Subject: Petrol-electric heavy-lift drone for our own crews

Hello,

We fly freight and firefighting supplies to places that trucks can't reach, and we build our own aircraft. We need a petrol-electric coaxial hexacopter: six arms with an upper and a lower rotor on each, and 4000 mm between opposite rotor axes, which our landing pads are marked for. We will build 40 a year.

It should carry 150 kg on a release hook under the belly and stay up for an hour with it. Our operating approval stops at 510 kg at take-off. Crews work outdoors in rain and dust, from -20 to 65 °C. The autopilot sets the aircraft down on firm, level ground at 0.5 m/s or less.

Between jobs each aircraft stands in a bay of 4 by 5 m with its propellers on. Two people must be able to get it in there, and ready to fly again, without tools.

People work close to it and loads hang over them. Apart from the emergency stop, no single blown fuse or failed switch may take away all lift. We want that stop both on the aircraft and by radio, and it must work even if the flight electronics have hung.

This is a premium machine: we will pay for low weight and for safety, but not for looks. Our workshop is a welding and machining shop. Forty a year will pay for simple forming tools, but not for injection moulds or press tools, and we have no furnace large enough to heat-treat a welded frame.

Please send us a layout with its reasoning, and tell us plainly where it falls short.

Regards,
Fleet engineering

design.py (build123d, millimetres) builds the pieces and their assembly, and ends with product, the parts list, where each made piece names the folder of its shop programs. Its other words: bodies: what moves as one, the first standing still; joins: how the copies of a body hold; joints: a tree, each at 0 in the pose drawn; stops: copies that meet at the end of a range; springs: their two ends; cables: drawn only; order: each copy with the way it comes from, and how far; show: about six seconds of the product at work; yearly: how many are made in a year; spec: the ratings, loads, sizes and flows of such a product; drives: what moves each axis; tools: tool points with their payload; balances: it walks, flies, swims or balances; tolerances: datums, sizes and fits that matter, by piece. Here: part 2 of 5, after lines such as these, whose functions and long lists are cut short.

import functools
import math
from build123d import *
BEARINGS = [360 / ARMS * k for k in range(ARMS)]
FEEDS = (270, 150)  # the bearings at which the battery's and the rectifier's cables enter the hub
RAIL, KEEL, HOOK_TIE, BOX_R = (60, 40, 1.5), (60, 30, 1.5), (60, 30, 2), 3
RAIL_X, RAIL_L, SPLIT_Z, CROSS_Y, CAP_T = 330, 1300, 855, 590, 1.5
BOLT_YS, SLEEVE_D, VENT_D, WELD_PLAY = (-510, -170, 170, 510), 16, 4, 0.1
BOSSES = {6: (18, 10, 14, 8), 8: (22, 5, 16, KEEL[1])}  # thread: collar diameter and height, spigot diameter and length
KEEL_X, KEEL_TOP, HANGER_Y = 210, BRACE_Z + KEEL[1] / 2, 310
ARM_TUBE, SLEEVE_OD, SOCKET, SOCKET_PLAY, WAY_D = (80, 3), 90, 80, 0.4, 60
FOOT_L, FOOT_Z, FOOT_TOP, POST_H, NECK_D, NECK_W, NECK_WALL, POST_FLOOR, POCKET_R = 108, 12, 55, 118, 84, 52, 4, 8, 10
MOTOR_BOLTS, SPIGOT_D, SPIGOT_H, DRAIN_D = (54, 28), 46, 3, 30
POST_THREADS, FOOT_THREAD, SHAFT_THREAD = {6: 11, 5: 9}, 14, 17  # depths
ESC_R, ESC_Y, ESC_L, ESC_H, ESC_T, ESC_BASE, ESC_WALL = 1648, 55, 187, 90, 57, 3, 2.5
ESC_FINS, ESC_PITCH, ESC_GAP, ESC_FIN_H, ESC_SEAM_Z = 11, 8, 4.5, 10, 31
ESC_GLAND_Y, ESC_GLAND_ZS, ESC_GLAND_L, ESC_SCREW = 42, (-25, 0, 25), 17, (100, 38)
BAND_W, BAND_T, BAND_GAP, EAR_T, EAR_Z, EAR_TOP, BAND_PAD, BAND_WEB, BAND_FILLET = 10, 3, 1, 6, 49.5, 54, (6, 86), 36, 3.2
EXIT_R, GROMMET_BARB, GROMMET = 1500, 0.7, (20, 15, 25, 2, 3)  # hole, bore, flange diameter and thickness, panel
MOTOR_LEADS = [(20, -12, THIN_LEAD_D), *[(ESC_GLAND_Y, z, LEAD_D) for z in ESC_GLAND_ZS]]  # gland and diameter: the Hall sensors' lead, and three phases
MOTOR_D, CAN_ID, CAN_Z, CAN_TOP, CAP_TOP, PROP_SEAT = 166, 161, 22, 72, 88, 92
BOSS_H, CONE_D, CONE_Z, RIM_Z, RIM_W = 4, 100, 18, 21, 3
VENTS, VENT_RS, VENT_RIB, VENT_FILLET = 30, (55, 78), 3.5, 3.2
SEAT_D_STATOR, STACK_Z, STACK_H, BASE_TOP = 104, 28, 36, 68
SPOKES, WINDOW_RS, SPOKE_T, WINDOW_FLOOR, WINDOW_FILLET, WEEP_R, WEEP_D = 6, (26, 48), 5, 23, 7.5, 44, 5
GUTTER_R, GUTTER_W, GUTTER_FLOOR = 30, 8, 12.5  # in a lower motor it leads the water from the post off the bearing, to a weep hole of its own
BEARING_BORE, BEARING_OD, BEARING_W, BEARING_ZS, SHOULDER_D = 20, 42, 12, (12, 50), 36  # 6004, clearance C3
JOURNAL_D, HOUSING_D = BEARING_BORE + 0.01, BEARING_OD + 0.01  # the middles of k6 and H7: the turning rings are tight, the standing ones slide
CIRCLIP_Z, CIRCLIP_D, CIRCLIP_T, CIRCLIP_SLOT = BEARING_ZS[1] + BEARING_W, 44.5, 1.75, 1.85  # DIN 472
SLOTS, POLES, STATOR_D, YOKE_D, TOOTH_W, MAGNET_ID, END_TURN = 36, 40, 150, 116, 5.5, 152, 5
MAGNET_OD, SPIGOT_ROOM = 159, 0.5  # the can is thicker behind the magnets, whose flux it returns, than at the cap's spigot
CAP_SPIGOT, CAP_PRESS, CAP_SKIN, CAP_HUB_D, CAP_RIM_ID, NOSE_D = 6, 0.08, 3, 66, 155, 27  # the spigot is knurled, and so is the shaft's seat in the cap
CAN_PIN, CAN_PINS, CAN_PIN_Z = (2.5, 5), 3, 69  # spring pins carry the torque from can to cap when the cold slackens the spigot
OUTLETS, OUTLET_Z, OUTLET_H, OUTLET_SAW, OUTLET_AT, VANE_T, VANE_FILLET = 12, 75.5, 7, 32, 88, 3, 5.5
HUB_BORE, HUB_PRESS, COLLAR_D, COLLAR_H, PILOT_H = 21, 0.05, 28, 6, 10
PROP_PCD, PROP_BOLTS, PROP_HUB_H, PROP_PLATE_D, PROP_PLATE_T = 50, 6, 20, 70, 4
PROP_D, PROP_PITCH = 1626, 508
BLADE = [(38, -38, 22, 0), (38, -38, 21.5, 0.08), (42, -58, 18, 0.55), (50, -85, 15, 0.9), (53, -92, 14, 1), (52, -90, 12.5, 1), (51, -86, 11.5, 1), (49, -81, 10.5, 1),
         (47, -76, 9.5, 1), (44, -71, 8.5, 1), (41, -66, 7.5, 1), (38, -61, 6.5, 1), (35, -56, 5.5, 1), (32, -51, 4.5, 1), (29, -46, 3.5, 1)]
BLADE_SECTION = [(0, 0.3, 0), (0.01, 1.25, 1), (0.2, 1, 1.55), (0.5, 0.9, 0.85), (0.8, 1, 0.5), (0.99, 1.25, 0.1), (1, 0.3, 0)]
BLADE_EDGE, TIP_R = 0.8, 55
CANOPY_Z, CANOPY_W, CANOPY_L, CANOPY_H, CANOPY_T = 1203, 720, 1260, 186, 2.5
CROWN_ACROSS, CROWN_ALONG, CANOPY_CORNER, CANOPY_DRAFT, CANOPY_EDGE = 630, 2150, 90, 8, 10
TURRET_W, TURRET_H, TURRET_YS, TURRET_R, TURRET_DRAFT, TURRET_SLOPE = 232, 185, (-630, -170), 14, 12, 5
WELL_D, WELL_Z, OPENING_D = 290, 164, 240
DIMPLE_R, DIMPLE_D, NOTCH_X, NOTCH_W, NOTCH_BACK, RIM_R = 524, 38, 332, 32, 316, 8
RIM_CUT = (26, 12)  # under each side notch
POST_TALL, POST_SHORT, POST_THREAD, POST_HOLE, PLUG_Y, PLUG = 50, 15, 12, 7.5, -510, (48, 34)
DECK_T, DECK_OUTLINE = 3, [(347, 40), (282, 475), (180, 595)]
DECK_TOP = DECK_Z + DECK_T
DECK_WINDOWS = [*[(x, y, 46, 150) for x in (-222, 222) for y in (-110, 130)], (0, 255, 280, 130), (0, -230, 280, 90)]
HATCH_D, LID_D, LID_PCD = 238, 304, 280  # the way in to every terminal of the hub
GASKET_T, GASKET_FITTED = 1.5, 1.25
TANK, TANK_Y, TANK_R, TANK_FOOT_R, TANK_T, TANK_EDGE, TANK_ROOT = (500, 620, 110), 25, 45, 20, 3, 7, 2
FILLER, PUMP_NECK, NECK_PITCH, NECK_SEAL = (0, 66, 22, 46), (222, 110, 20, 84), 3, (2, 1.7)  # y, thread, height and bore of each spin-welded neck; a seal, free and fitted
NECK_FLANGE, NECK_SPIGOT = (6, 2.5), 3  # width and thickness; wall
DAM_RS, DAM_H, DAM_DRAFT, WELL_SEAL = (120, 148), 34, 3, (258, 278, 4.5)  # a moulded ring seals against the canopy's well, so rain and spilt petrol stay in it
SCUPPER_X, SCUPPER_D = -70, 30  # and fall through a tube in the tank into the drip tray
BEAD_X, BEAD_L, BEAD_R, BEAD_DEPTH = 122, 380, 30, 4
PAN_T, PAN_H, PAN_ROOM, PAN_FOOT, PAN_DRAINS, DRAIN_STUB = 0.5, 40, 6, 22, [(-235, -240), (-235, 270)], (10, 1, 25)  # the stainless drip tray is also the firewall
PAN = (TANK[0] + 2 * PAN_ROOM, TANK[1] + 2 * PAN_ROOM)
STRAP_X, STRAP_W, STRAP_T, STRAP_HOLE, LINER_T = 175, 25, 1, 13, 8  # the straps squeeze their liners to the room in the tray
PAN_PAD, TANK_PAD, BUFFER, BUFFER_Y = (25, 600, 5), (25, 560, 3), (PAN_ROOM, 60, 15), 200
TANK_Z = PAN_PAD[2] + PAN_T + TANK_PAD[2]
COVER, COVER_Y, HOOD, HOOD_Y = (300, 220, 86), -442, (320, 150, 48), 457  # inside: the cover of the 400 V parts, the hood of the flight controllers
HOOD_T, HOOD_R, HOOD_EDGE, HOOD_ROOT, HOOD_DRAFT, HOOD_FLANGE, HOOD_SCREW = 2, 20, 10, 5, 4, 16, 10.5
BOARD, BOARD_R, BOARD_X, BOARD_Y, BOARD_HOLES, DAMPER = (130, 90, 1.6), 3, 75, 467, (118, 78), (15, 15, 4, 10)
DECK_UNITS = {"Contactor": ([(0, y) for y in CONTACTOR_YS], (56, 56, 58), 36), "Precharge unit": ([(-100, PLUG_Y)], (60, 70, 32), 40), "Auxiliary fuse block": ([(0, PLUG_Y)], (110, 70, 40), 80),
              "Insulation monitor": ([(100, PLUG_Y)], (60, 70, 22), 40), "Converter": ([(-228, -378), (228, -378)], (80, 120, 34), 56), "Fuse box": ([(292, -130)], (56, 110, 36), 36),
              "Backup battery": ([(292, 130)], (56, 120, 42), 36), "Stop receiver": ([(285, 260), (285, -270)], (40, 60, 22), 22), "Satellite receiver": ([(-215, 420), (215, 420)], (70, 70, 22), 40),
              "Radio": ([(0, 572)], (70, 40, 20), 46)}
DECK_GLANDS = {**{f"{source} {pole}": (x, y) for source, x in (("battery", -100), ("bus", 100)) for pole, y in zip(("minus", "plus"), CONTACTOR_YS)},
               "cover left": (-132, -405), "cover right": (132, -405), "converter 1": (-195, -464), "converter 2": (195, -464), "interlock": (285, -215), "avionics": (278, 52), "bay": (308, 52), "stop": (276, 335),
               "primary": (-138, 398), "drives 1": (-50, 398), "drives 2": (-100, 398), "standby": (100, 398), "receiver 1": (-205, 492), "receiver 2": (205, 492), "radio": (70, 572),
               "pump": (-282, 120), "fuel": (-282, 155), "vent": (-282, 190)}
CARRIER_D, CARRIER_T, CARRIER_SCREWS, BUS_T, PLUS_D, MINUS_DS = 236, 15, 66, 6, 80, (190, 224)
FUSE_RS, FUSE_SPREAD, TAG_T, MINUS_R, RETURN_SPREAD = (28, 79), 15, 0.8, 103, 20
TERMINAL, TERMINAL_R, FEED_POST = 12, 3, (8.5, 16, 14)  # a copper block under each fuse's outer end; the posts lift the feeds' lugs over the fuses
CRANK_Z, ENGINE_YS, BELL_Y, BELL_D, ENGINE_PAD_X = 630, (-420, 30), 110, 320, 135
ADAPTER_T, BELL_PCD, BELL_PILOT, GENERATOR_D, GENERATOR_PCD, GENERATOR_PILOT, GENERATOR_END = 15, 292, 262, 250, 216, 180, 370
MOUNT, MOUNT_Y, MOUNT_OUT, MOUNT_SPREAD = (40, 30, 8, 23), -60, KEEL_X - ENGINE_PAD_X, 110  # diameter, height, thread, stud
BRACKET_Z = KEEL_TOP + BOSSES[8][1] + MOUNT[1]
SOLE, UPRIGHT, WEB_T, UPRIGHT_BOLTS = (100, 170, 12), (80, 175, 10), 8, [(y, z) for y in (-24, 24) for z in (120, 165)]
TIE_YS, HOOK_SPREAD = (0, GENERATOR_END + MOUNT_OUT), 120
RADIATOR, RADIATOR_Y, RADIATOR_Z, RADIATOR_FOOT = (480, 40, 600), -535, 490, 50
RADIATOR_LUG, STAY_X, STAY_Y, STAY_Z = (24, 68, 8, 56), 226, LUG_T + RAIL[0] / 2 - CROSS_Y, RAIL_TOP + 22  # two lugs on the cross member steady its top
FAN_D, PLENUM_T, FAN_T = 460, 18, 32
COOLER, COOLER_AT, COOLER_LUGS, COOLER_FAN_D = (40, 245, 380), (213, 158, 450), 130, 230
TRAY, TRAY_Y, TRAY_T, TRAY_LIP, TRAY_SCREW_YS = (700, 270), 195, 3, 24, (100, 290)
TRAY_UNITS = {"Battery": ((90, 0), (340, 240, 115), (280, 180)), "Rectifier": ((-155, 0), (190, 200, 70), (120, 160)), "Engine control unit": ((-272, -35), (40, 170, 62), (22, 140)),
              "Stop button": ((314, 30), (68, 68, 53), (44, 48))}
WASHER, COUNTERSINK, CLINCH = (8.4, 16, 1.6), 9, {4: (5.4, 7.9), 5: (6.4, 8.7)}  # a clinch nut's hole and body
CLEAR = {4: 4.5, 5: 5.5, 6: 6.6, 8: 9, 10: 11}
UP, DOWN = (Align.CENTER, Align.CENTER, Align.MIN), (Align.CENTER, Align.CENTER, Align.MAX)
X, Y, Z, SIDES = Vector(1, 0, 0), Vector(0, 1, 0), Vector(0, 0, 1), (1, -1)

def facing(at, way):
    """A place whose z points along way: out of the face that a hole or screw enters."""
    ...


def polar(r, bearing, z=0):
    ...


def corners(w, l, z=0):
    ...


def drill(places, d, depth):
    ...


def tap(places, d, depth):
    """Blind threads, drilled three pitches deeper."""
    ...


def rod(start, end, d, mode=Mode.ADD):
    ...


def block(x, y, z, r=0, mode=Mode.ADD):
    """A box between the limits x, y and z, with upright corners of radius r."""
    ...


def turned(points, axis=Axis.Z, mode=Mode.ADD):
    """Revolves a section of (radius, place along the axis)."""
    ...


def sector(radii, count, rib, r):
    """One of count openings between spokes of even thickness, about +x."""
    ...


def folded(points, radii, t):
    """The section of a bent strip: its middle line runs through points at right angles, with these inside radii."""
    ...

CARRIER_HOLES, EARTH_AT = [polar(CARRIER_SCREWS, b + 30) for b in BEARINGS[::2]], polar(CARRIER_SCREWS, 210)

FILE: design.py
def band_outline():
    r, inner = ARM_TUBE[0] / 2, ESC_Y - BAND_PAD[0]
    with BuildSketch() as outline:
        Circle(r + BAND_T)
        Rectangle(BAND_GAP + 2 * EAR_T, 2 * EAR_TOP)
        Rectangle(ESC_Y, BAND_WEB, align=(Align.MIN, Align.CENTER))
        with Locations((inner, 0)):
            Rectangle(*BAND_PAD, align=(Align.MIN, Align.CENTER))
        fillet(outline.vertices().filter_by(lambda v: 0 < v.X < inner + 1 and 1 < abs(v.Y) < r + BAND_T - 0.1), BAND_FILLET)
        Circle(r, mode=Mode.SUBTRACT)
        split(bisect_by=Plane.YZ.offset(BAND_GAP / 2))
    return outline.sketch


def band_holes():
    """Place and diameter: one ear is drilled, the other tapped, so two like halves close on each other."""
    ear = BAND_GAP / 2 + EAR_T
    return [(facing((ear, EAR_Z, 0), X), CLEAR[4]), (facing((ear, -EAR_Z, 0), X), 4), *[(facing((ESC_Y, s * ESC_SCREW[1], 0), X), 4) for s in SIDES]]


def make_controller_clamp():
    with BuildPart() as part:
        extrude(band_outline(), BAND_W / 2, both=True)
        for place, d in band_holes():
            drill([place], d, EAR_T)
    return part.part


# ======================================== Motor
def base_section():
    r, bore = MOTOR_D / 2, HOUSING_D / 2
    return [(SHOULDER_D / 2, -SPIGOT_H), (SPIGOT_D / 2 - 0.55, -SPIGOT_H), (SPIGOT_D / 2 - 0.05, 0.5 - SPIGOT_H), (SPIGOT_D / 2 - 0.05, 0), (NECK_D / 2, 0), (NECK_D / 2, BOSS_H - 1), (CONE_D / 2, BOSS_H),
            (r - RIM_W, CONE_Z), (r, CONE_Z + 1), (r, RIM_Z), (SEAT_D_STATOR / 2 + 2, RIM_Z), (SEAT_D_STATOR / 2 + 2, STACK_Z), (SEAT_D_STATOR / 2, STACK_Z), (SEAT_D_STATOR / 2, BASE_TOP - 1),
            (SEAT_D_STATOR / 2 - 1, BASE_TOP), (bore + 0.7, BASE_TOP), (bore, BASE_TOP - 0.7), (bore, BEARING_ZS[0]), (SHOULDER_D / 2, BEARING_ZS[0])]


def vent_outline():
    return sector(VENT_RS, VENTS, VENT_RIB, VENT_FILLET)


def window_outline():
    return sector(WINDOW_RS, SPOKES, SPOKE_T, WINDOW_FILLET)


def gutter_outline():
    with BuildSketch() as outline:
        SlotCenterPoint((SPIGOT_D / 2, 0), (GUTTER_R, 0), GUTTER_W)
    return outline.sketch


WEEP_HOLES = [*[polar(WEEP_R, 360 / SPOKES * k, WINDOW_FLOOR) for k in range(SPOKES)], polar(GUTTER_R, 0, WINDOW_FLOOR)]


def make_motor_base():
    with BuildPart() as part:
        turned(base_section())
        drill([Pos(0, 0, CIRCLIP_Z + CIRCLIP_SLOT)], CIRCLIP_D, CIRCLIP_SLOT)
        with BuildSketch():
            with PolarLocations(0, VENTS):
                add(vent_outline())
        extrude(amount=RIM_Z, mode=Mode.SUBTRACT)
        with BuildSketch(Plane.XY.offset(WINDOW_FLOOR)):
            with PolarLocations(0, SPOKES):
                add(window_outline())
        extrude(amount=BASE_TOP, mode=Mode.SUBTRACT)
        extrude(Plane.XY.offset(-SPIGOT_H) * gutter_outline(), SPIGOT_H + GUTTER_FLOOR, mode=Mode.SUBTRACT)
        drill([Pos(p) for p in WEEP_HOLES], WEEP_D, WINDOW_FLOOR)
        tap([facing(p, -Z) for p in corners(*MOTOR_BOLTS)], 6, FOOT_THREAD)
    return part.part


def cap_section():
    r, spigot, low = MOTOR_D / 2, (CAN_ID + CAP_PRESS) / 2, CAN_TOP - CAP_SPIGOT
    return [(HUB_BORE / 2, CIRCLIP_Z), (NOSE_D / 2, CIRCLIP_Z), (NOSE_D / 2, low), (spigot - 0.5, low), (spigot, low + 1), (spigot, CAN_TOP), (r, CAN_TOP), (r, CAP_TOP - 4), (r - 3, CAP_TOP),
            (CAP_HUB_D / 2, CAP_TOP), (CAP_HUB_D / 2, PROP_SEAT), (COLLAR_D / 2 + 0.5, PROP_SEAT), (COLLAR_D / 2 + 0.5, PROP_SEAT - COLLAR_H - 0.5), (HUB_BORE / 2 + 0.5, PROP_SEAT - COLLAR_H - 0.5),
            (HUB_BORE / 2, PROP_SEAT - COLLAR_H - 1)]


def fan_outline():
    return sector((CAP_HUB_D / 2 + 1, CAP_RIM_ID / 2 - 0.5), OUTLETS, VANE_T, VANE_FILLET)


PROP_HOLES = [polar(PROP_PCD / 2, 360 / PROP_BOLTS * k) for k in range(PROP_BOLTS)]
CAN_PIN_HOLES = [facing(polar(MOTOR_D / 2, b, CAN_PIN_Z), polar(1, b)) for b in range(0, 360, 360 // CAN_PINS)]  # drilled through can and cap together


def make_motor_cap():
    with BuildPart() as part:
        turned(cap_section())
        with BuildSketch(Plane.XY.offset(CAN_TOP)):  # room for the end turns
            Circle(CAP_RIM_ID / 2)
            Circle(NOSE_D / 2, mode=Mode.SUBTRACT)
        extrude(amount=-CAP_SPIGOT, mode=Mode.SUBTRACT)
        with BuildSketch(Plane.XY.offset(CAN_TOP)):  # twelve vanes throw the air out
            with PolarLocations(0, OUTLETS):
                add(fan_outline())
        extrude(amount=CAP_TOP - CAP_SKIN - CAN_TOP, mode=Mode.SUBTRACT)
        with BuildSketch(Plane.XY.offset(OUTLET_Z)):  # the outlets' ends are square
            with PolarLocations(OUTLET_AT, OUTLETS):
                Circle(OUTLET_SAW / 2)
        extrude(amount=OUTLET_H, mode=Mode.SUBTRACT)
        drill([Pos(p + Z * PROP_SEAT) for p in PROP_HOLES], 6, PROP_SEAT - CAN_TOP)
        drill(CAN_PIN_HOLES, CAN_PIN[0], 2 * CAN_PIN[1])
    return part.part


def can_section():
    r, bore, seat, step = MOTOR_D / 2, CAN_ID / 2, MAGNET_OD / 2, CAN_TOP - CAP_SPIGOT - SPIGOT_ROOM
    return [(seat + 0.4, CAN_Z), (r - 0.4, CAN_Z), (r, CAN_Z + 0.4), (r, CAN_TOP - 0.4), (r - 0.4, CAN_TOP), (bore + 0.5, CAN_TOP), (bore, CAN_TOP - 0.5),
            (bore, step), (seat, step), (seat, CAN_Z + 0.4)]


def make_motor_can():
    with BuildPart() as part:
        turned(can_section())
        drill(CAN_PIN_HOLES, CAN_PIN[0], CAN_PIN[1])
    return part.part


SHAFT_FOOT = BEARING_ZS[0] + 0.5  # short of the washer, so that the screw clamps inner rings, sleeve and cap against the collar


def shaft_section():
    r, seat, top = JOURNAL_D / 2, (HUB_BORE + HUB_PRESS) / 2, PROP_SEAT - 0.5
    return [(0, SHAFT_FOOT), (r - 0.7, SHAFT_FOOT), (r, SHAFT_FOOT + 0.7), (r, CIRCLIP_Z + 1), (seat, CIRCLIP_Z + 3), (seat, top - COLLAR_H), (COLLAR_D / 2, top - COLLAR_H), (COLLAR_D / 2, top),
            (r, top), (r, top + PILOT_H - 1), (r - 1, top + PILOT_H), (0, top + PILOT_H)]


def make_motor_shaft():
    with BuildPart() as part:
        turned(shaft_section())
        tap([facing((0, 0, SHAFT_FOOT), -Z)], 8, SHAFT_THREAD)
    return part.part


BEARING_GAP = BEARING_ZS[1] - BEARING_ZS[0] - BEARING_W
SPACER, SHAFT_SLEEVE = (SHOULDER_D + 1, BEARING_OD - 0.2, BEARING_GAP - 0.1), (BEARING_BORE + 0.2, NOSE_D - 1, BEARING_GAP)  # the outer rings float by 0.1


def make_bearing_spacer():
    return ring(*SPACER)


def make_shaft_sleeve():
    return ring(*SHAFT_SLEEVE)


def make_pressure_plate():
    with BuildPart() as part:
        with BuildSketch():
            Circle(PROP_PLATE_D / 2)
            Circle(BEARING_BORE / 2, mode=Mode.SUBTRACT)
            with Locations(*PROP_HOLES):
                Circle(CLEAR[6] / 2, mode=Mode.SUBTRACT)
        extrude(amount=PROP_PLATE_T)
    return part.part


@functools.cache
def make_stator_stack():
    with BuildPart() as part:
        with BuildSketch():
            Circle(STATOR_D / 2)
            Circle(STATOR_D / 2 - 1.5, mode=Mode.SUBTRACT)
            with PolarLocations(STATOR_D / 2, SLOTS, 180 / SLOTS):
                Rectangle(6, 2.5, mode=Mode.SUBTRACT)
            with PolarLocations((YOKE_D + STATOR_D) / 4 - 1, SLOTS):
                Rectangle((STATOR_D - YOKE_D) / 2, TOOTH_W)
            Circle(YOKE_D / 2)
            Circle(SEAT_D_STATOR / 2 + 0.03, mode=Mode.SUBTRACT)
        extrude(amount=STACK_H)
    return part.part


def make_stator_winding():
    with BuildPart() as coil:
        with BuildSketch(Plane.YZ.offset(YOKE_D / 2 + 1)):
            with Locations((0, STACK_H / 2)):
                SlotOverall(STACK_H + 2 * END_TURN, TOOTH_W + 4, rotation=90)
                Rectangle(TOOTH_W, STACK_H, mode=Mode.SUBTRACT)
        extrude(amount=(STATOR_D - YOKE_D) / 2 - 3.5)
    with BuildPart() as part:
        with Locations((0, 0, -END_TURN - 0.5)):  # the ring of links between the coils
            add(ring(YOKE_D - 3, YOKE_D + 8, 3))
        with PolarLocations(0, SLOTS):
            add(coil.part)
    return part.part


def make_magnet_ring():
    with BuildPart() as part:
        with BuildSketch():
            Circle(MAGNET_OD / 2 - 0.05)
            Circle(MAGNET_ID / 2, mode=Mode.SUBTRACT)
            with PolarLocations(MAGNET_ID / 2, POLES):
                Rectangle(6, 1.5, mode=Mode.SUBTRACT)
        extrude(amount=STACK_H + 2)
    return part.part


def blade_section(step):
    """From the hub's rounded slab to a cambered aerofoil at the helix angle; negative steps are on the other blade."""
    (lead, trail, thick, share), r, blade = BLADE[abs(step)], abs(step) * PROP_D / 2 / (len(BLADE) - 1), -1 if step < 0 else 1
    twist = share * math.atan(PROP_PITCH / (2 * math.pi * max(r, 190)))
    sides = []
    for s in SIDES:
        points = []
        for u, slab, foil in BLADE_SECTION:
            y = lead + (trail - lead) * u
            z = s * max(thick * (share * foil + (1 - share) * slab), BLADE_EDGE) / 2 + share * 0.14 * (lead - trail) * u * (1 - u) + (y - 15 * share) * math.tan(twist)
            points.append(Vector(blade * r, blade * y, z))
        sides.append(points[::blade])
    return Wire([Edge.make_bezier(*sides[0]), Edge.make_line(sides[0][-1], sides[1][-1]), Edge.make_bezier(*sides[1][::-1]), Edge.make_line(sides[1][0], sides[0][0])])


@functools.cache
def make_propeller_ccw():
    with BuildPart() as part:
        add(Solid.make_loft([blade_section(step) for step in range(1 - len(BLADE), len(BLADE))]))
        with BuildSketch() as corner:  # the leading edge rounds into the tip
            with Locations((PROP_D / 2 + 1 - TIP_R, BLADE[-1][0] + 6 - TIP_R)):
                Rectangle(2 * TIP_R, 2 * TIP_R, align=(Align.MIN, Align.MIN))
                Circle(TIP_R, mode=Mode.SUBTRACT)
        for turn in (0, 180):
            extrude(Rot(0, 0, turn) * corner.sketch, PROP_HUB_H, both=True, mode=Mode.SUBTRACT)
        drill([facing((0, 0, s * PROP_HUB_H), s * Z) for s in SIDES], PROP_PLATE_D + 1, PROP_HUB_H / 2)
        drill([Pos(p + Z * PROP_HUB_H) for p in PROP_HOLES], CLEAR[6], 2 * PROP_HUB_H)
        drill([Pos(Z * PROP_HUB_H)], BEARING_BORE + 0.1, 2 * PROP_HUB_H)
    return part.part


def make_propeller_cw():
    return mirror(make_propeller_ccw(), Plane.XZ)


# ======================================== Canopy and what it covers
def drafted(w, l, r, zs, draft, inset, at=(0, 0)):
    """A rounded block, w by l at z = 0, that narrows upward."""
    slope, wall = math.tan(math.radians(draft)), inset / math.cos(math.radians(draft))
    with BuildPart() as part:
        for z in zs:
            with BuildSketch(Plane((*at, z))):
                RectangleRounded(w - 2 * (wall + z * slope), l - 2 * (wall + z * slope), r - inset)
        loft(ruled=True)
    return part.part


CANOPY_POSTS = [(polar(DIMPLE_R, b), POST_TALL) if b % 180 else (polar(NOTCH_X, b), POST_SHORT) for b in BEARINGS]


def canopy_seat(post_h):
    return DECK_TOP - CANOPY_Z + post_h + CANOPY_T


@functools.cache
def canopy_form(inset):
    """The crowned shell with its four dimples and the turret at the tail, inset from the outer skin."""
    low = -2 * inset
    with BuildPart() as turret:
        add(drafted(TURRET_W, TURRET_YS[1] - TURRET_YS[0], TURRET_R, (60, CANOPY_H + 10), TURRET_DRAFT, inset, (0, sum(TURRET_YS) / 2)))
        split(bisect_by=Plane(Pos(0, PLUG_Y, TURRET_H) * Rot(-TURRET_SLOPE, 0, 0)).offset(-inset), keep=Keep.BOTTOM)
        fillet(turret.faces().sort_by(Axis.Z)[-1].edges(), CANOPY_EDGE - inset)
    with BuildPart() as form:
        for y in (-CANOPY_L * 0.55, 0, CANOPY_L * 0.55):
            crest, half = CANOPY_H - inset - y * y / (2 * (CROWN_ALONG - inset)), CANOPY_W * 0.55
            eave = crest - half * half / (2 * (CROWN_ACROSS - inset))
            with BuildSketch(Plane.XZ.offset(y)):
                with BuildLine():
                    Bezier((-half, eave), (0, 2 * crest - eave), (half, eave))
                    Polyline((half, eave), (half, -CANOPY_H), (-half, -CANOPY_H), (-half, eave))
                make_face()
        loft()
        add(drafted(CANOPY_W, CANOPY_L, CANOPY_CORNER, (low, CANOPY_H + 10), CANOPY_DRAFT, inset), mode=Mode.INTERSECT)
        fillet(form.faces().sort_by(Axis.Z)[-1].edges(), CANOPY_EDGE - inset)
        add(turret.part)
        fillet(form.edges(Select.NEW), RIM_R / 2 + inset)
        with Locations((0, 0, WELL_Z - inset)):
            Cone(WELL_D / 2 + inset * 0.4, WELL_D / 2 + inset * 0.4 + 40, 40, align=UP, mode=Mode.SUBTRACT)
        fillet(form.edges(Select.NEW), CANOPY_EDGE - inset)
        for at, post_h in CANOPY_POSTS:
            with Locations(Pos(at.X, at.Y, canopy_seat(post_h) - inset)):
                if post_h == POST_TALL:
                    Cone(DIMPLE_D / 2 + inset, DIMPLE_D / 2 + inset + 8, 70, align=UP, mode=Mode.SUBTRACT)
                else:
                    add(drafted(2 * (NOTCH_W + inset), NOTCH_W + 2 * inset, 12 + inset, (0, 110), -3, 0, (math.copysign(NOTCH_BACK + NOTCH_W - NOTCH_X, at.X), 0)), mode=Mode.SUBTRACT)
            fillet(form.edges(Select.NEW), RIM_R - inset)
    return form.part


def plug_opening():
    with BuildSketch(Plane((0, PLUG_Y, TURRET_H))) as opening:
        RectangleRounded(PLUG[0] + 4, PLUG[1] + 4, 8)
    return opening.sketch


def make_canopy():
    with BuildPart() as part:
        add(canopy_form(0))
        add(canopy_form(CANOPY_T), mode=Mode.SUBTRACT)
        drill([Pos(0, 0, CANOPY_H)], OPENING_D, 40)
        extrude(plug_opening(), 10, both=True, mode=Mode.SUBTRACT)
        drill([Pos(at.X, at.Y, canopy_seat(h)) for at, h in CANOPY_POSTS], POST_HOLE, 2 * CANOPY_T)
        with Locations(*[(s * CANOPY_W / 2, 0) for s in SIDES]):
            Box(4 * CANOPY_T, RIM_CUT[0], 2 * RIM_CUT[1], mode=Mode.SUBTRACT)
    return part.part


def hood_screws(size):
    x, y = size[0] / 2 + HOOD_SCREW, size[1] / 2 + HOOD_SCREW
    return corners(2 * x, size[1] - 2 * HOOD_R) + [Y * (s * y) for s in SIDES]


STRAP_SPAN = PAN[1] + 2 * (PAN_T + STRAP_HOLE)
STRAP_SCREWS = [p + Y * TANK_Y for p in corners(2 * STRAP_X, STRAP_SPAN)]
COVER_SCREWS = [p + Y * y for size, y in ((COVER, COVER_Y), (HOOD, HOOD_Y)) for p in hood_screws(size)]
DAMPERS = [p + Vector(-s * BOARD_X, BOARD_Y) for s in SIDES for p in corners(*BOARD_HOLES)]
DECK_SCREWS = [Vector(x + s * span / 2, y) for places, _, span in DECK_UNITS.values() for x, y in places for s in SIDES]
LID_SCREWS = [polar(LID_PCD / 2, b + 30) for b in BEARINGS]
DECK_NUTS = {4: DAMPERS + LID_SCREWS + COVER_SCREWS, 5: STRAP_SCREWS}


def deck_outline():
    with BuildSketch() as plan:
        right = DECK_OUTLINE[::-1] + [(x, -y) for x, y in DECK_OUTLINE]
        Polygon(*[(-x, -y) for x, y in right][::-1], *right[::-1], align=None)
        fillet(plan.vertices(), 20)
        for x, y, w, l in DECK_WINDOWS:
            with Locations((x, y)):
                RectangleRounded(w, l, 20, mode=Mode.SUBTRACT)
        for places, d in (([at for at, _ in CANOPY_POSTS], CLEAR[6] + 1), (DECK_SCREWS, CLEAR[4]), ([*DECK_GLANDS.values(), *PAN_DRAINS], GROMMET[0]), ([(0, 0)], HATCH_D)):
            with Locations(*places):
                Circle(d / 2, mode=Mode.SUBTRACT)
    return plan.sketch


def make_deck():
    with BuildPart() as part:
        extrude(deck_outline(), DECK_T, dir=Z)
        for thread, places in DECK_NUTS.items():
            drill([Pos(at + Z * DECK_T) for at in places], CLINCH[thread][0], DECK_T)
    return part.part


def make_hub_lid():
    with BuildPart() as part:
        Cylinder(LID_D / 2, DECK_T, align=UP)
        with Locations(*[p + Z * DECK_T for p in LID_SCREWS]):
            CounterSinkHole(CLEAR[4] / 2, COUNTERSINK / 2, counter_sink_angle=90)
    return part.part


def make_lid_gasket():
    with BuildPart() as part:
        add(ring(LID_PCD - 20, LID_D, GASKET_T))
        drill([Pos(p + Z * GASKET_T) for p in LID_SCREWS], CLEAR[4], GASKET_T)
    return part.part


def hood_form(size, grow):
    """The tool of a formed hood on its flange, grown by a wall."""
    w, l, h = size
    with BuildPart() as form:
        add(drafted(w, l, HOOD_R, (-HOOD_T, h + grow), HOOD_DRAFT, -grow))
        fillet(form.edges().group_by(Axis.Z)[-1], HOOD_EDGE + grow)
        with Locations((0, 0, grow)):
            Box(w + 2 * HOOD_FLANGE, l + 2 * HOOD_FLANGE, HOOD_FLANGE + grow, align=DOWN)
        fillet(form.edges(Select.NEW), HOOD_ROOT - grow)
    return form.part


SOCKET_SCREWS = [Vector(s * 38, PLUG_Y - COVER_Y) for s in SIDES]
ROOF_HOLES = [(Vector(0, PLUG_Y - COVER_Y, COVER[2]), 16), *[(p + Z * COVER[2], CLEAR[4]) for p in SOCKET_SCREWS]]


def hood_holes(size, more=()):
    return [(Pos(at + Z * HOOD_T), d) for at, d in [*[(p, CLEAR[4] + 0.5) for p in hood_screws(size)], *more]]


def hood(size, more=()):
    with BuildPart() as part:
        add(hood_form(size, HOOD_T))
        add(hood_form(size, 0), mode=Mode.SUBTRACT)
        for place, d in hood_holes(size, more):
            drill([place], d, HOOD_T)
    return part.part


def hood_gasket(size):
    w, l, _ = size
    with BuildPart() as part:
        with BuildSketch():
            Rectangle(w + 2 * HOOD_FLANGE, l + 2 * HOOD_FLANGE)
            RectangleRounded(w + 2 * HOOD_ROOT, l + 2 * HOOD_ROOT, HOOD_R + HOOD_ROOT, mode=Mode.SUBTRACT)
            with Locations(*hood_screws(size)):
                Circle(CLEAR[4] / 2, mode=Mode.SUBTRACT)
        extrude(amount=GASKET_T)
    return part.part


def make_contactor_cover():
    return hood(COVER, ROOF_HOLES)


def make_cover_gasket():
    return hood_gasket(COVER)


def make_avionics_hood():
    return hood(HOOD)


def make_hood_gasket():
    return hood_gasket(HOOD)


def dam_section(inset):
    lean = DAM_H * math.tan(math.radians(DAM_DRAFT))
    (inner, outer), top = (DAM_RS[0] + inset, DAM_RS[1] - inset), TANK[2] + DAM_H - inset
    with BuildSketch(Plane.XZ) as section:
        Polygon((inner - lean, TANK[2] - DAM_H), (outer + lean, TANK[2] - DAM_H), (outer - lean, top), (inner + lean, top), align=None)
        fillet(section.vertices().group_by(Axis.Y)[-1], TANK_EDGE - inset)
    return section.sketch


@functools.cache
def tank_form(inset):
    """About the filler, inset from the outer skin."""
    with BuildPart() as form:
        with Locations((0, TANK_Y, TANK[2] / 2)):
            Box(*(size - 2 * inset for size in TANK))
        fillet(form.edges().filter_by(lambda edge: edge.center().Z > TANK_FOOT_R), TANK_R - inset)
        fillet(form.edges().group_by(Axis.Z)[0], TANK_FOOT_R - inset)
        revolve(dam_section(inset), Axis.Z)
        fillet(form.edges(Select.NEW), TANK_ROOT + inset)
        rod((SCUPPER_X, 0, 0), (SCUPPER_X, 0, TANK[2]), SCUPPER_D + 2 * inset, Mode.SUBTRACT)
        fillet(form.edges().filter_by(GeomType.CIRCLE).filter_by(lambda edge: abs(edge.arc_center.X - SCUPPER_X) < 0.1), TANK_EDGE - inset)
        for s in SIDES:  # beads stiffen the floor
            with BuildSketch(Plane((s * BEAD_X, TANK_Y, BEAD_DEPTH - BEAD_R))) as bead:
                SlotCenterToCenter(BEAD_L, 2 * (BEAD_R + inset), rotation=90)
                split(bisect_by=Plane.YZ)
            revolve(bead.sketch, Axis((s * BEAD_X, 0, BEAD_DEPTH - BEAD_R), Y), mode=Mode.SUBTRACT)
    return form.part


def neck_top(neck):
    return Pos(0, neck[0], TANK[2] + neck[2])


def neck_seat(neck):
    return Pos(0, neck[0], TANK[2]), neck[3] + 2 * NECK_SPIGOT


def make_fuel_tank():
    with BuildPart() as part:
        add(tank_form(0))
        add(tank_form(TANK_T), mode=Mode.SUBTRACT)
        for place, d in map(neck_seat, (FILLER, PUMP_NECK)):
            drill([place], d, 2 * TANK_T)
    return part.part


def channel_line(w, h, t):
    """Middle line of a channel that is w wide inside and h high."""
    x = (w + t) / 2
    return [(-x, h), (-x, t / 2), (x, t / 2), (x, h)]


def hat_line(w, h, foot, t):
    """Middle line of a strip that stands on two feet and encloses w by h."""
    half = [(w / 2 + foot, t / 2), (w / 2 + t / 2, t / 2), (w / 2 + t / 2, h + t / 2)]
    return [(-x, z) for x, z in half] + half[::-1]


PAN_BENDS, PAN_HOLES = (channel_line(PAN[0], PAN_H, PAN_T), [1, 1], PAN_T), [Vector(x, y - TANK_Y) for x, y in PAN_DRAINS]
PAN_END_W, PAN_END_H = PAN[0] + 2 * PAN_T + 2, PAN_PAD[2] + PAN_H
PAN_END_BENDS, PAN_END_HOLES = ([(PAN_T / 2, PAN_END_H), (PAN_T / 2, PAN_T / 2), (PAN_T + PAN_FOOT, PAN_T / 2)], [1], PAN_T), [Vector(PAN_T + STRAP_HOLE, s * STRAP_X) for s in SIDES]
STRAP_W_IN, STRAP_H, STRAP_R = PAN[1] + 2 * PAN_T, TANK_Z + TANK[2] + PAN_ROOM, TANK_R + PAN_ROOM + PAN_T
STRAP_BENDS = hat_line(STRAP_W_IN, STRAP_H, PAN_FOOT, STRAP_T), [2, STRAP_R, STRAP_R, 2], STRAP_T
TRAY_BENDS = channel_line(TRAY[1] - TRAY_T, TRAY_LIP, TRAY_T), [4, 4], TRAY_T


def make_drip_tray():
    with BuildPart() as part:
        extrude(folded(*PAN_BENDS), PAN[1] / 2, both=True)
        drill([Pos(p + Z * PAN_T) for p in PAN_HOLES], DRAIN_STUB[0] + WELD_PLAY, PAN_T)
    return part.part


def make_drip_tray_end():
    with BuildPart() as part:
        extrude(folded(*PAN_END_BENDS), PAN_END_W / 2, both=True)
        drill([Pos(p + Z * PAN_T) for p in PAN_END_HOLES], CLEAR[6], PAN_T)
    return part.part


def make_drain_stub():
    d, wall, length = DRAIN_STUB
    return ring(d - 2 * wall, d, length)


def make_tank_strap():
    with BuildPart() as part:
        extrude(folded(*STRAP_BENDS), STRAP_W / 2, both=True)
        drill([Pos(s * STRAP_SPAN / 2, 0, STRAP_T) for s in SIDES], CLEAR[6], STRAP_T)
    return part.part


def tray_screws(unit):
    (x, y), _, pattern = TRAY_UNITS[unit]
    return [p + Vector(x, y) for p in corners(*pattern)]


TRAY_HOLES = [(Vector(s * RAIL_X, y - TRAY_Y), CLEAR[6] + 1) for s in SIDES for y in TRAY_SCREW_YS] + [(p, CLEAR[6]) for unit in TRAY_UNITS for p in tray_screws(unit)]


def make_battery_tray():
    with BuildPart() as part:
        extrude(Rot(0, 0, 90) * folded(*TRAY_BENDS), TRAY[0] / 2, both=True)
        for at, d in TRAY_HOLES:
            drill([Pos(at + Z * TRAY_T)], d, TRAY_T)
    return part.part


FUSE_BEARINGS = [b + s * FUSE_SPREAD for b in BEARINGS for s in SIDES]
RETURN_BEARINGS = [b + s * RETURN_SPREAD for b in BEARINGS for s in SIDES]
FEED_AT = [Vector(), *[polar(MINUS_R, b + 180) for b in FEEDS]]  # each minus feed crosses the hub to its post, which gives it room to bend
PLUS_TAPS = [(polar(FUSE_RS[0], b), 4) for b in FUSE_BEARINGS] + [(FEED_AT[0], 8)]
MINUS_TAPS = [(polar(MINUS_R, b), 4) for b in RETURN_BEARINGS] + [(p, 8) for p in FEED_AT[1:]]
TIP_HOLES = PLUS_TAPS + MINUS_TAPS + [(polar(FUSE_RS[1], b), 4) for b in FUSE_BEARINGS]
BUS_PLAY, TIP_ROOM, CARRIER_SINK, EARTH_WELL = 0.6, 4, (9, 7), 24

def terminal_seat(bearing):
    with BuildSketch() as seat:
        with Locations(Rot(0, 0, bearing) * Pos(FUSE_RS[1], 0)):
            RectangleRounded(TERMINAL + BUS_PLAY, TERMINAL + BUS_PLAY, TERMINAL_R)
    return seat.sketch


def make_bus_carrier():
    with BuildPart() as part:
        Cylinder(CARRIER_D / 2, CARRIER_T, align=UP)
        with BuildSketch(Plane.XY.offset(CARRIER_T)):
            Circle((MINUS_DS[1] + BUS_PLAY) / 2)
            Circle((MINUS_DS[0] - BUS_PLAY) / 2, mode=Mode.SUBTRACT)
            Circle((PLUS_D + BUS_PLAY) / 2)
            add([terminal_seat(b) for b in FUSE_BEARINGS])
        extrude(amount=-BUS_T, mode=Mode.SUBTRACT)
        for at, d in TIP_HOLES:
            drill([Pos(at + Z * (CARRIER_T - BUS_T))], CLEAR[d], TIP_ROOM)
        drill([Pos(p + Z * CARRIER_T) for p in CARRIER_HOLES], CLEAR[4], CARRIER_T)
        drill([Pos(EARTH_AT + Z * CARRIER_T)], EARTH_WELL, CARRIER_T)
        drill([Pos(p + Z * CARRIER_T) for p in CARRIER_HOLES], *CARRIER_SINK)
    return part.part


def make_branch_terminal():
    """Screw, lug and fuse are clamped on copper, so no contact pressure passes through the laminate."""
    with BuildPart() as part:
        with BuildSketch():
            RectangleRounded(TERMINAL, TERMINAL, TERMINAL_R)
        extrude(amount=BUS_T)
        drill([Pos(0, 0, BUS_T)], 4, BUS_T)
    return part.part


def make_feed_post():
    return ring(*FEED_POST)


def bus_plate(bore, d, taps):
    with BuildPart() as part:
        Cylinder(d / 2, BUS_T, align=UP)
        for at, hole in taps + [(Vector(), bore)] * bool(bore):
            drill([Pos(at + Z * BUS_T)], hole, BUS_T)
    return part.part


def make_plus_bus():
    return bus_plate(0, PLUS_D, PLUS_TAPS)


def make_minus_bus():
    return bus_plate(*MINUS_DS, MINUS_TAPS)


def make_flight_controller():
    with BuildPart() as part:
        with BuildSketch():
            RectangleRounded(*BOARD[:2], BOARD_R)
            with Locations(*corners(*BOARD_HOLES)):
                Circle(4.3 / 2, mode=Mode.SUBTRACT)
        extrude(amount=BOARD[2])
    return part.part


# ======================================== Engine brackets and adapter
def make_bracket_sole():
    with BuildPart() as part:
        with BuildSketch():
            RectangleRounded(*SOLE[:2], 10, align=(Align.MIN, Align.CENTER))
            with Locations(*[(MOUNT_OUT, s * MOUNT_SPREAD / 2) for s in SIDES]):
                Circle(CLEAR[10] / 2, mode=Mode.SUBTRACT)
        extrude(amount=SOLE[2])
    return part.part


def make_bracket_upright():
    foot = SOLE[1] / 2 - 10
    with BuildPart() as part:
        with BuildSketch() as plan:
            Polygon((-foot, SOLE[2]), (foot, SOLE[2]), (UPRIGHT[0] / 2, SOLE[2] + UPRIGHT[1]), (-UPRIGHT[0] / 2, SOLE[2] + UPRIGHT[1]), align=None)
            fillet(plan.vertices().group_by(Axis.Y)[-1], 10)
            with Locations(*UPRIGHT_BOLTS):
                Circle(CLEAR[10] / 2, mode=Mode.SUBTRACT)
        extrude(amount=UPRIGHT[2])
    return part.part


def make_bracket_web():
    x, z, toe, top = UPRIGHT[2], SOLE[2], SOLE[0] - 8, SOLE[2] + UPRIGHT[1] - 12
    with BuildPart() as part:
        with BuildSketch():
            Polygon((x + 6, z), (toe, z), (toe, z + 6), (x + 6, top), (x, top), (x, z + 6), align=None)
        extrude(amount=WEB_T)
    return part.part


BELL_HOLES = [polar(BELL_PCD / 2, b) for b in BEARINGS]
GENERATOR_HOLES = [polar(GENERATOR_PCD / 2, b + 30) for b in BEARINGS]


def adapter_section():
    pilot, bore = BELL_PILOT / 2 - 0.05, GENERATOR_PILOT / 2
    return [(bore, -4), (pilot - 1, -4), (pilot, -3), (pilot, 0), (BELL_D / 2, 0), (BELL_D / 2, ADAPTER_T), (bore + 1, ADAPTER_T), (bore, ADAPTER_T - 1)]


def make_generator_adapter():
    with BuildPart() as part:
        turned(adapter_section())
        drill([Pos(p + Z * ADAPTER_T) for p in BELL_HOLES], CLEAR[10], ADAPTER_T)
        drill([Pos(p + Z * ADAPTER_T) for p in GENERATOR_HOLES], CLEAR[8], ADAPTER_T + 4)
    return part.part


# ======================================== Bought units
def make_controller_base():
    with BuildPart() as part:
        block((-ESC_SCREW[0] - 6, ESC_SCREW[0] + 6), (-ESC_H / 2, ESC_H / 2), (0, ESC_BASE), 5)
        drill([Pos(p) for p in corners(2 * ESC_SCREW[0], 2 * ESC_SCREW[1], ESC_BASE)], CLEAR[4], ESC_BASE)
        with Locations(*corners(ESC_L - 20, ESC_H - 20, ESC_BASE)):
            Cylinder(3, 5, align=UP)
    return part.part


def make_controller_case():
    l, h, fins = ESC_L / 2, ESC_H / 2, ESC_FINS * ESC_PITCH / 2 + 2
    with BuildPart() as part:
        block((-l, l), (-h, h), (ESC_BASE, ESC_T), 6)
        chamfer(part.edges().group_by(Axis.Z)[-1], 2)
        block((ESC_WALL - l, l - ESC_WALL), (ESC_WALL - h, h - ESC_WALL), (ESC_BASE, ESC_T - ESC_WALL), 4, Mode.SUBTRACT)
        block((-fins, fins), (1 - h, h - 1), (ESC_T - ESC_FIN_H - 4, ESC_T - 2))
        with Locations((0, 0, ESC_T)):
            with GridLocations(ESC_PITCH, 0, ESC_FINS, 1):
                Box(ESC_GAP, ESC_H, ESC_FIN_H, align=DOWN, mode=Mode.SUBTRACT)
        with BuildSketch(Plane.XY.offset(ESC_SEAM_Z)):  # the seam of the finned cover
            RectangleRounded(ESC_L + 2, ESC_H + 2, 6)
            RectangleRounded(ESC_L - 1, ESC_H - 1, 5.5, mode=Mode.SUBTRACT)
        extrude(amount=0.8, mode=Mode.SUBTRACT)
        cover_screws = [Pos(p) for p in corners(ESC_L - 14, ESC_H - 14, ESC_T)] + [facing((p.X, p.Y, ESC_BASE + 6), Y * p.Y) for p in corners(ESC_L / 2, ESC_H)]
        with BuildSketch(*cover_screws):  # sunk screw heads
            Circle(3.2)
            Circle(2.6, mode=Mode.SUBTRACT)
            RegularPolygon(1.2, 6)
        extrude(amount=-1, mode=Mode.SUBTRACT)
        for s, (z, y, d) in [(1, lead) for lead in MOTOR_LEADS] + [(-1, lead) for lead in MOTOR_LEADS[1:]]:  # cable glands
            place = facing((s * l, -y, z), s * X)
            with BuildSketch(place):
                RegularPolygon(8, 6)
            extrude(amount=4)
            with Locations(place * Pos(0, 0, 4)):
                Cone(7, 5.5, ESC_GLAND_L - 4, align=UP)
            drill([place * Pos(0, 0, ESC_GLAND_L)], d + 0.5, ESC_GLAND_L + ESC_WALL)
    return part.part


def make_controller_board():
    with BuildPart() as part:
        block((5 - ESC_L / 2, ESC_L / 2 - 5), (5 - ESC_H / 2, ESC_H / 2 - 5), (ESC_BASE + 5, ESC_BASE + 6.6), 3)
    return part.part


def make_controller_power_stage():
    """The bridge module against the fins, the link capacitors and the phase terminals."""
    z = ESC_BASE + 6.6
    with BuildPart() as part:
        block((-32, 32), (-26, 26), (z + 16, ESC_T - ESC_FIN_H - 4), 3)
        block((-24, 24), (-20, 20), (z, z + 16))
        for y in ESC_GLAND_ZS:
            block((-80, 80), (y * 0.7 - 2, y * 0.7 + 2), (z, z + 1))
            rod((-66, y, z), (-66, y, z + 26), 22)
            block((66, 80), (y - 8, y + 8), (z, z + 22), 2)
    return part.part


CYLINDER_YS = [ENGINE_YS[0] + 90 * k for k in range(1, 5)]
FLYWHEEL_Y, COUPLING_HOLES = ENGINE_YS[1] + 35, [polar(60, 90 * k + 45) for k in range(4)]
ON_CRANK = Rot(-90, 0, 0)  # z along the crankshaft, toward the nose
ENGINE_BOLTS = [facing((s * ENGINE_PAD_X, MOUNT_Y + y, BRACKET_Z + z - CRANK_Z), s * X) for s in SIDES for y, z in UPRIGHT_BOLTS]
NOSE_BOLTS = [facing((x, GENERATOR_END, BRACKET_Z + z - CRANK_Z), Y) for x, z in UPRIGHT_BOLTS]


def make_engine_block():
    rear, front = ENGINE_YS
    with BuildPart() as part:
        with BuildSketch(Plane.XZ.offset(-front)) as section:  # sump, crankcase, cylinders and head
            half = [(95, -170), (105, -95), (122, -90), (122, 60), (85, 130), (85, 270), (112, 285), (112, 375)]
            Polygon(*half, *[(-x, z) for x, z in half[::-1]], align=None)
            fillet(section.vertices(), 8)
        extrude(amount=front - rear)
        for y in CYLINDER_YS:
            block((-130, 130), (y - 49, y - 41), (-88, 62), 3)  # ribs
            rod((0, y, 125), (0, y, 275), 186)  # water jackets
            rod((-112, y, 345), (-124, y, 345), 12)  # injector bosses
        block((-ENGINE_PAD_X, ENGINE_PAD_X), (MOUNT_Y - 45, MOUNT_Y + 45), (-85, 15), 4)
        turned([(0, front), (125, front), (BELL_D / 2, BELL_Y - 25), (BELL_D / 2, BELL_Y), (BELL_PILOT / 2, BELL_Y), (BELL_PILOT / 2, BELL_Y - 45), (115, front + 8), (0, front + 8)], Axis.Y)
        rod((-120, -290, -20), (-205, -290, -45), 76)  # oil filter
        rod((-165, -400, 95), (-165, -250, 95), 105)  # alternator
        rod((-100, -325, 95), (-165, -325, 95), 50)
        rod((60, rear, 200), (60, rear - 28, 200), 90)  # water pump
        rod((0, rear - 1, 0), (0, front + 9, 0), 50.1, Mode.SUBTRACT)
        drill(ENGINE_BOLTS, 10, 22)
        drill([Pos(Y * BELL_Y) * ON_CRANK * Pos(p) for p in BELL_HOLES], 10, 22)
    return part.part


PLENUM = Vector(-222, 0, 270)


def make_engine_intake():
    """Cam cover with four coils, inlet manifold with its water-cooled charge cooler, throttle body and fuel rail."""
    rear, front = ENGINE_YS
    with BuildPart() as part:
        block((-108, 108), (rear + 4, front - 4), (375, 430), 25)
        fillet(part.edges().group_by(Axis.Z)[-1], 18)
        block((-136, -124), (rear + 40, front - 40), (335, 400), 3)
        block((-130, -100), (rear + 40, front - 40), (380, 400))
        rod(PLENUM + Y * (rear + 45), PLENUM + Y * (front - 40), 96)
        rod(PLENUM + Y * (rear - 10), PLENUM + Y * (rear + 45), 62)
        rod((-150, rear + 50, 418), (-150, front - 50, 418), 18)
        for y in CYLINDER_YS:
            block((-20, 30), (y - 16, y + 16), (425, 450), 6)
            rod((-130, y, 390), (-150, y, 418), 14)
            with BuildLine() as runner:
                ThreePointArc((PLENUM.X, y, PLENUM.Z + 6), (PLENUM.X + 26.4, y, PLENUM.Z + 69.6), (PLENUM.X + 90, y, PLENUM.Z + 96))
            with BuildSketch(Plane((PLENUM.X, y, PLENUM.Z + 6))):
                Circle(23)
            sweep(path=runner.line)
    return part.part


def make_turbocharger():
    """Exhaust manifold under its heat shield, turbine, compressor, air filter, silencer and tail pipe, on the right of the engine."""
    with BuildPart() as part:
        block((112, 122), (CYLINDER_YS[0] - 30, CYLINDER_YS[-1] + 30), (300, 365), 2)
        block((112, 198), (CYLINDER_YS[0] - 30, CYLINDER_YS[-1] + 30), (364, 366), 2)
        for y in CYLINDER_YS:
            rod((120, y, 327), (165, y, 327), 40)
        rod((165, CYLINDER_YS[0] - 25, 327), (165, CYLINDER_YS[-1] + 25, 327), 52)
        rod((165, -168, 324), (190, -168, 225), 42)
        rod((190, -195, 215), (190, -140, 215), 120)
        rod((190, -400, 215), (190, -95, 215), 56)
        rod((190, -290, 215), (190, -245, 215), 130)
        rod((190, -430, 215), (190, -330, 215), 115)
        rod((190, -122, 220), (192, -122, 75), 44)
        rod((192, -250, 70), (192, -60, 70), 104)
        with BuildLine() as tail:
            FilletPolyline((192, -215, 65), (192, -215, -80), (280, -215, -110), radius=45)
        with BuildSketch(Plane((192, -215, 65))):
            Circle(23)
        sweep(path=tail.line)
    return part.part


def make_crankshaft():
    rear, front = ENGINE_YS
    with BuildPart() as part:
        turned([(0, rear - 30), (70, rear - 30), (70, rear - 0.2), (25, rear - 0.2), (25, front + 8.2), (45, front + 8.2), (45, front + 15), (108, front + 15), (108, FLYWHEEL_Y), (0, FLYWHEEL_Y)], Axis.Y)
        drill([Pos(Y * FLYWHEEL_Y) * ON_CRANK * Pos(p) for p in COUPLING_HOLES], 8, 15)
    return part.part


def make_coupling():
    with BuildPart() as part:
        turned([(17.5, 0), (75, 0), (75, 8), (48, 8), (48, 30), (30, 34), (30, 48), (17.5, 48)])
        drill([Pos(p + Z * 8) for p in COUPLING_HOLES], CLEAR[8], 8)
    return part.part


GENERATOR_Y, TERMINAL_BOX_Z, GLAND_THREAD, GLAND_H = BELL_Y + ADAPTER_T, GENERATOR_D / 2 + 25, (20, 7), 24
GENERATOR_GLANDS = [Pos(25, GENERATOR_Y + 110 + 38 * j, TERMINAL_BOX_Z) for j in (-1, 0, 1)]


def make_generator_housing():
    r, start, end = GENERATOR_D / 2, GENERATOR_Y, GENERATOR_END
    with BuildPart() as part:
        turned([(20.05, start - 4), (GENERATOR_PILOT / 2 - 0.05, start - 4), (GENERATOR_PILOT / 2 - 0.05, start), (r, start), (r, start + 24), (r - 7, start + 28), (r - 7, end - 52), (r, end - 48), (r, end - 25),
                (r - 30, end), (0, end), (0, end - 30), (20.05, end - 30), (20.05, end - 50), (71, end - 50), (71, start + 20), (20.05, start + 20)], Axis.Y)
        for bearing in range(0, 360, 30):  # tie-bolt ribs
            at = polar(r - 7, bearing + 15)
            rod((at.X, start + 26, at.Y), (at.X, end - 50, at.Y), 13)
        block((-60, 60), (start + 52, start + 168), (r - 25, TERMINAL_BOX_Z), 10)  # terminal box
        drill(GENERATOR_GLANDS, GLAND_THREAD[0], 10)
        drill([Pos(Y * start) * ON_CRANK * facing(p, -Z) for p in GENERATOR_HOLES], 8, 20)
        drill(NOSE_BOLTS, 10, 22)
    return part.part


def make_cable_gland():
    d, length = GLAND_THREAD
    with BuildPart() as part:
        turned([(6.1, -length), (d / 2, -length), (d / 2, 0), (14, 0), (14, 5.8), (10.25, 5.8), (10.25, 6.8), (14, 6.8), (14, 15), (11.5, 16), (8, GLAND_H), (6.1, GLAND_H)])
        with BuildSketch():
            RegularPolygon(12, 6, major_radius=False)
        extrude(amount=GLAND_H, both=True, mode=Mode.INTERSECT)
    return part.part


def make_generator_rotor():
    start, end = GENERATOR_Y, GENERATOR_END
    with BuildPart() as part:
        turned([(0, FLYWHEEL_Y + 6), (17.5, FLYWHEEL_Y + 6), (17.5, FLYWHEEL_Y + 48), (20, FLYWHEEL_Y + 48), (20, start + 20.2), (70, start + 20.2), (70, end - 50.2), (20, end - 50.2), (20, end - 31), (0, end - 31)], Axis.Y)
    return part.part


RADIATOR_SEAT = KEEL_TOP + BOSSES[8][1] - RADIATOR_Z
RADIATOR_PADS = [facing((s * STAY_X, STAY_Y - RADIATOR_Y, STAY_Z - RADIATOR_Z), -Y) for s in SIDES]


def make_radiator():
    w, t, h = RADIATOR[0] / 2, RADIATOR[1] / 2, RADIATOR[2]
    with BuildPart() as part:
        block((-w, w), (-t, t), (0, h))
        with Locations((0, 2 - t, h / 2)):  # the gaps between its upright tubes
            with GridLocations(10, 0, 43, 1):
                Box(5, 12, h - 70, mode=Mode.SUBTRACT)
        for z in (0, h - 35):  # bottom and top tanks
            block((-w - 3, w + 3), (-t - 2, t), (z, z + 35), 2)
        block((40, 190), (1 - t, t - 1), (h, h + 45), 8)  # header tank and pressure cap
        rod((150, 0, h + 45), (150, 0, h + 60), 36)
        for s in SIDES:
            x = s * KEEL_X
            block(sorted((s * (w - 24), s * w)), (-t - 2, -t), (0, h))  # side frames
            block((x - 22, x + 22), (-t, t), (RADIATOR_SEAT, 0), 3)
            block((x - 22, x + 22), (-t, RADIATOR_FOOT + 16), (RADIATOR_SEAT, RADIATOR_SEAT + 6), 3)
            drill([Pos(x, RADIATOR_FOOT, RADIATOR_SEAT + 6)], CLEAR[8] + 1, 6)
            rod((s * 190, t, h / 2 + s * 270), (s * 190, t + 22, h / 2 + s * 270), 32)  # hose stubs
        drill(RADIATOR_PADS, 6, 12)
    return part.part


def shrouded_fan(w, h, d):
    """On z = 0: a plenum that lets the fan draw through the whole core, the fan's ring, motor, blades and struts."""
    top = PLENUM_T + FAN_T
    with BuildPart() as part:
        block((-w / 2, w / 2), (-h / 2, h / 2), (0, PLENUM_T))
        block((2 - w / 2, w / 2 - 2), (2 - h / 2, h / 2 - 2), (0, PLENUM_T - 2), mode=Mode.SUBTRACT)
        rod(Z * PLENUM_T, Z * top, d + 6)
        rod(Z * 0, Z * top, d, Mode.SUBTRACT)
        rod(Z * 6, Z * top, 0.38 * d)
        with Locations(*[Rot(0, 0, 360 / 7 * k) * Pos(0.325 * d, 0, PLENUM_T + 10) * Rot(22, 0, 0) for k in range(7)]):
            Box(0.31 * d, 0.15 * d, 2.5)
        with Locations((0, 0, top)):
            Box(d + 3, 10, 4, align=DOWN)
            Box(10, d + 3, 4, align=DOWN)
    return part.part


def make_radiator_fan():
    return shrouded_fan(RADIATOR[0] - 8, RADIATOR[0], FAN_D)


COOLER_YS, COOLER_REACH = [25 + s * COOLER_LUGS / 2 for s in SIDES], RAIL_X - RAIL[0] / 2 - RADIATOR_LUG[3] - COOLER_AT[0]
COOLER_PADS = [place for y in COOLER_YS for place in (facing((COOLER[0] / 2, y, KEEL_TOP + RADIATOR_LUG[3] - COOLER_AT[2]), X), Pos(COOLER_REACH, y, COOLER[2]))]
COOLER_PORTS = [Vector(-48, 85, 40), Vector(-42, -95, COOLER[2] - 30)]  # from its pump, and back


def make_cooler():
    """The low-temperature radiator with its pump and header tank."""
    t, w, h = COOLER[0] / 2, COOLER[1] / 2, COOLER[2]
    with BuildPart() as part:
        block((-t, t), (-w, w), (0, h), 3)
        block((-t, COOLER_REACH + 10), (-w + 45, w), (h - 14, h), 3)
        block((-t, t), (-w, -w + 40), (h, h + 40), 8)
        rod((0, 14 - w, h + 40), (0, 14 - w, h + 52), 26)
        for port, d in zip(COOLER_PORTS, (56, 18)):
            rod(port, (0, port.Y, port.Z), d)
        drill(COOLER_PADS, 6, 12)
    return part.part


def make_cooler_fan():
    return shrouded_fan(COOLER[2] - 70, COOLER[1] - 4, COOLER_FAN_D)


HOOK_DROP = 88


def make_cargo_hook():
    with BuildPart() as part:
        block((-HOOK_SPREAD / 2 - 16, HOOK_SPREAD / 2 + 16), (-22, 22), (-8, 0), 8)
        with BuildSketch(Plane.XZ):
            RectangleRounded(86, HOOK_DROP + 10, 14, align=(Align.CENTER, Align.MAX))
            with Locations((0, 14 - HOOK_DROP)):
                SlotOverall(50, 24, mode=Mode.SUBTRACT)
        extrude(amount=9, both=True)
        block((-43, 43), (-20, 20), (-52, -8), 6)
        drill([Pos(s * HOOK_SPREAD / 2, 0, 0) for s in SIDES], CLEAR[8], 8)
    return part.part


def unit_case(size, r, feet, thread, fins=0):
    """A boxed unit on z = 0 with tapped holes in its underside; fins are cut along y in its top."""
    with BuildPart() as part:
        block((-size[0] / 2, size[0] / 2), (-size[1] / 2, size[1] / 2), (0, size[2]), r)
        chamfer(part.edges().group_by(Axis.Z)[-1], min(r / 2, 3))
        if fins:
            with Locations((0, 0, size[2])):
                with GridLocations((size[0] - 2 * r) / fins, 0, fins, 1):
                    Box(size[0] / fins / 2.5, size[1], size[2] / 6, align=DOWN, mode=Mode.SUBTRACT)
        drill([facing(p, -Z) for p in feet], thread, 2 * thread + 1)
    return part.part


def deck_unit(name, r, fins=0):
    _, size, span = DECK_UNITS[name]
    return unit_case(size, r, [Vector(s * span / 2, 0) for s in SIDES], 4, fins)


# keyed sockets for the 50 mm2 cables: the battery's minus and plus; the rectifier's plus, minus and three phases
POWER_PORTS = {"Battery": [facing((-170, y, 75), -X) for y in (-30, -75)], "Rectifier": [facing((x, 100, 35), Y) for x in (-20, -55)] + [facing((95, y, 35), X) for y in (30, -15, -60)]}
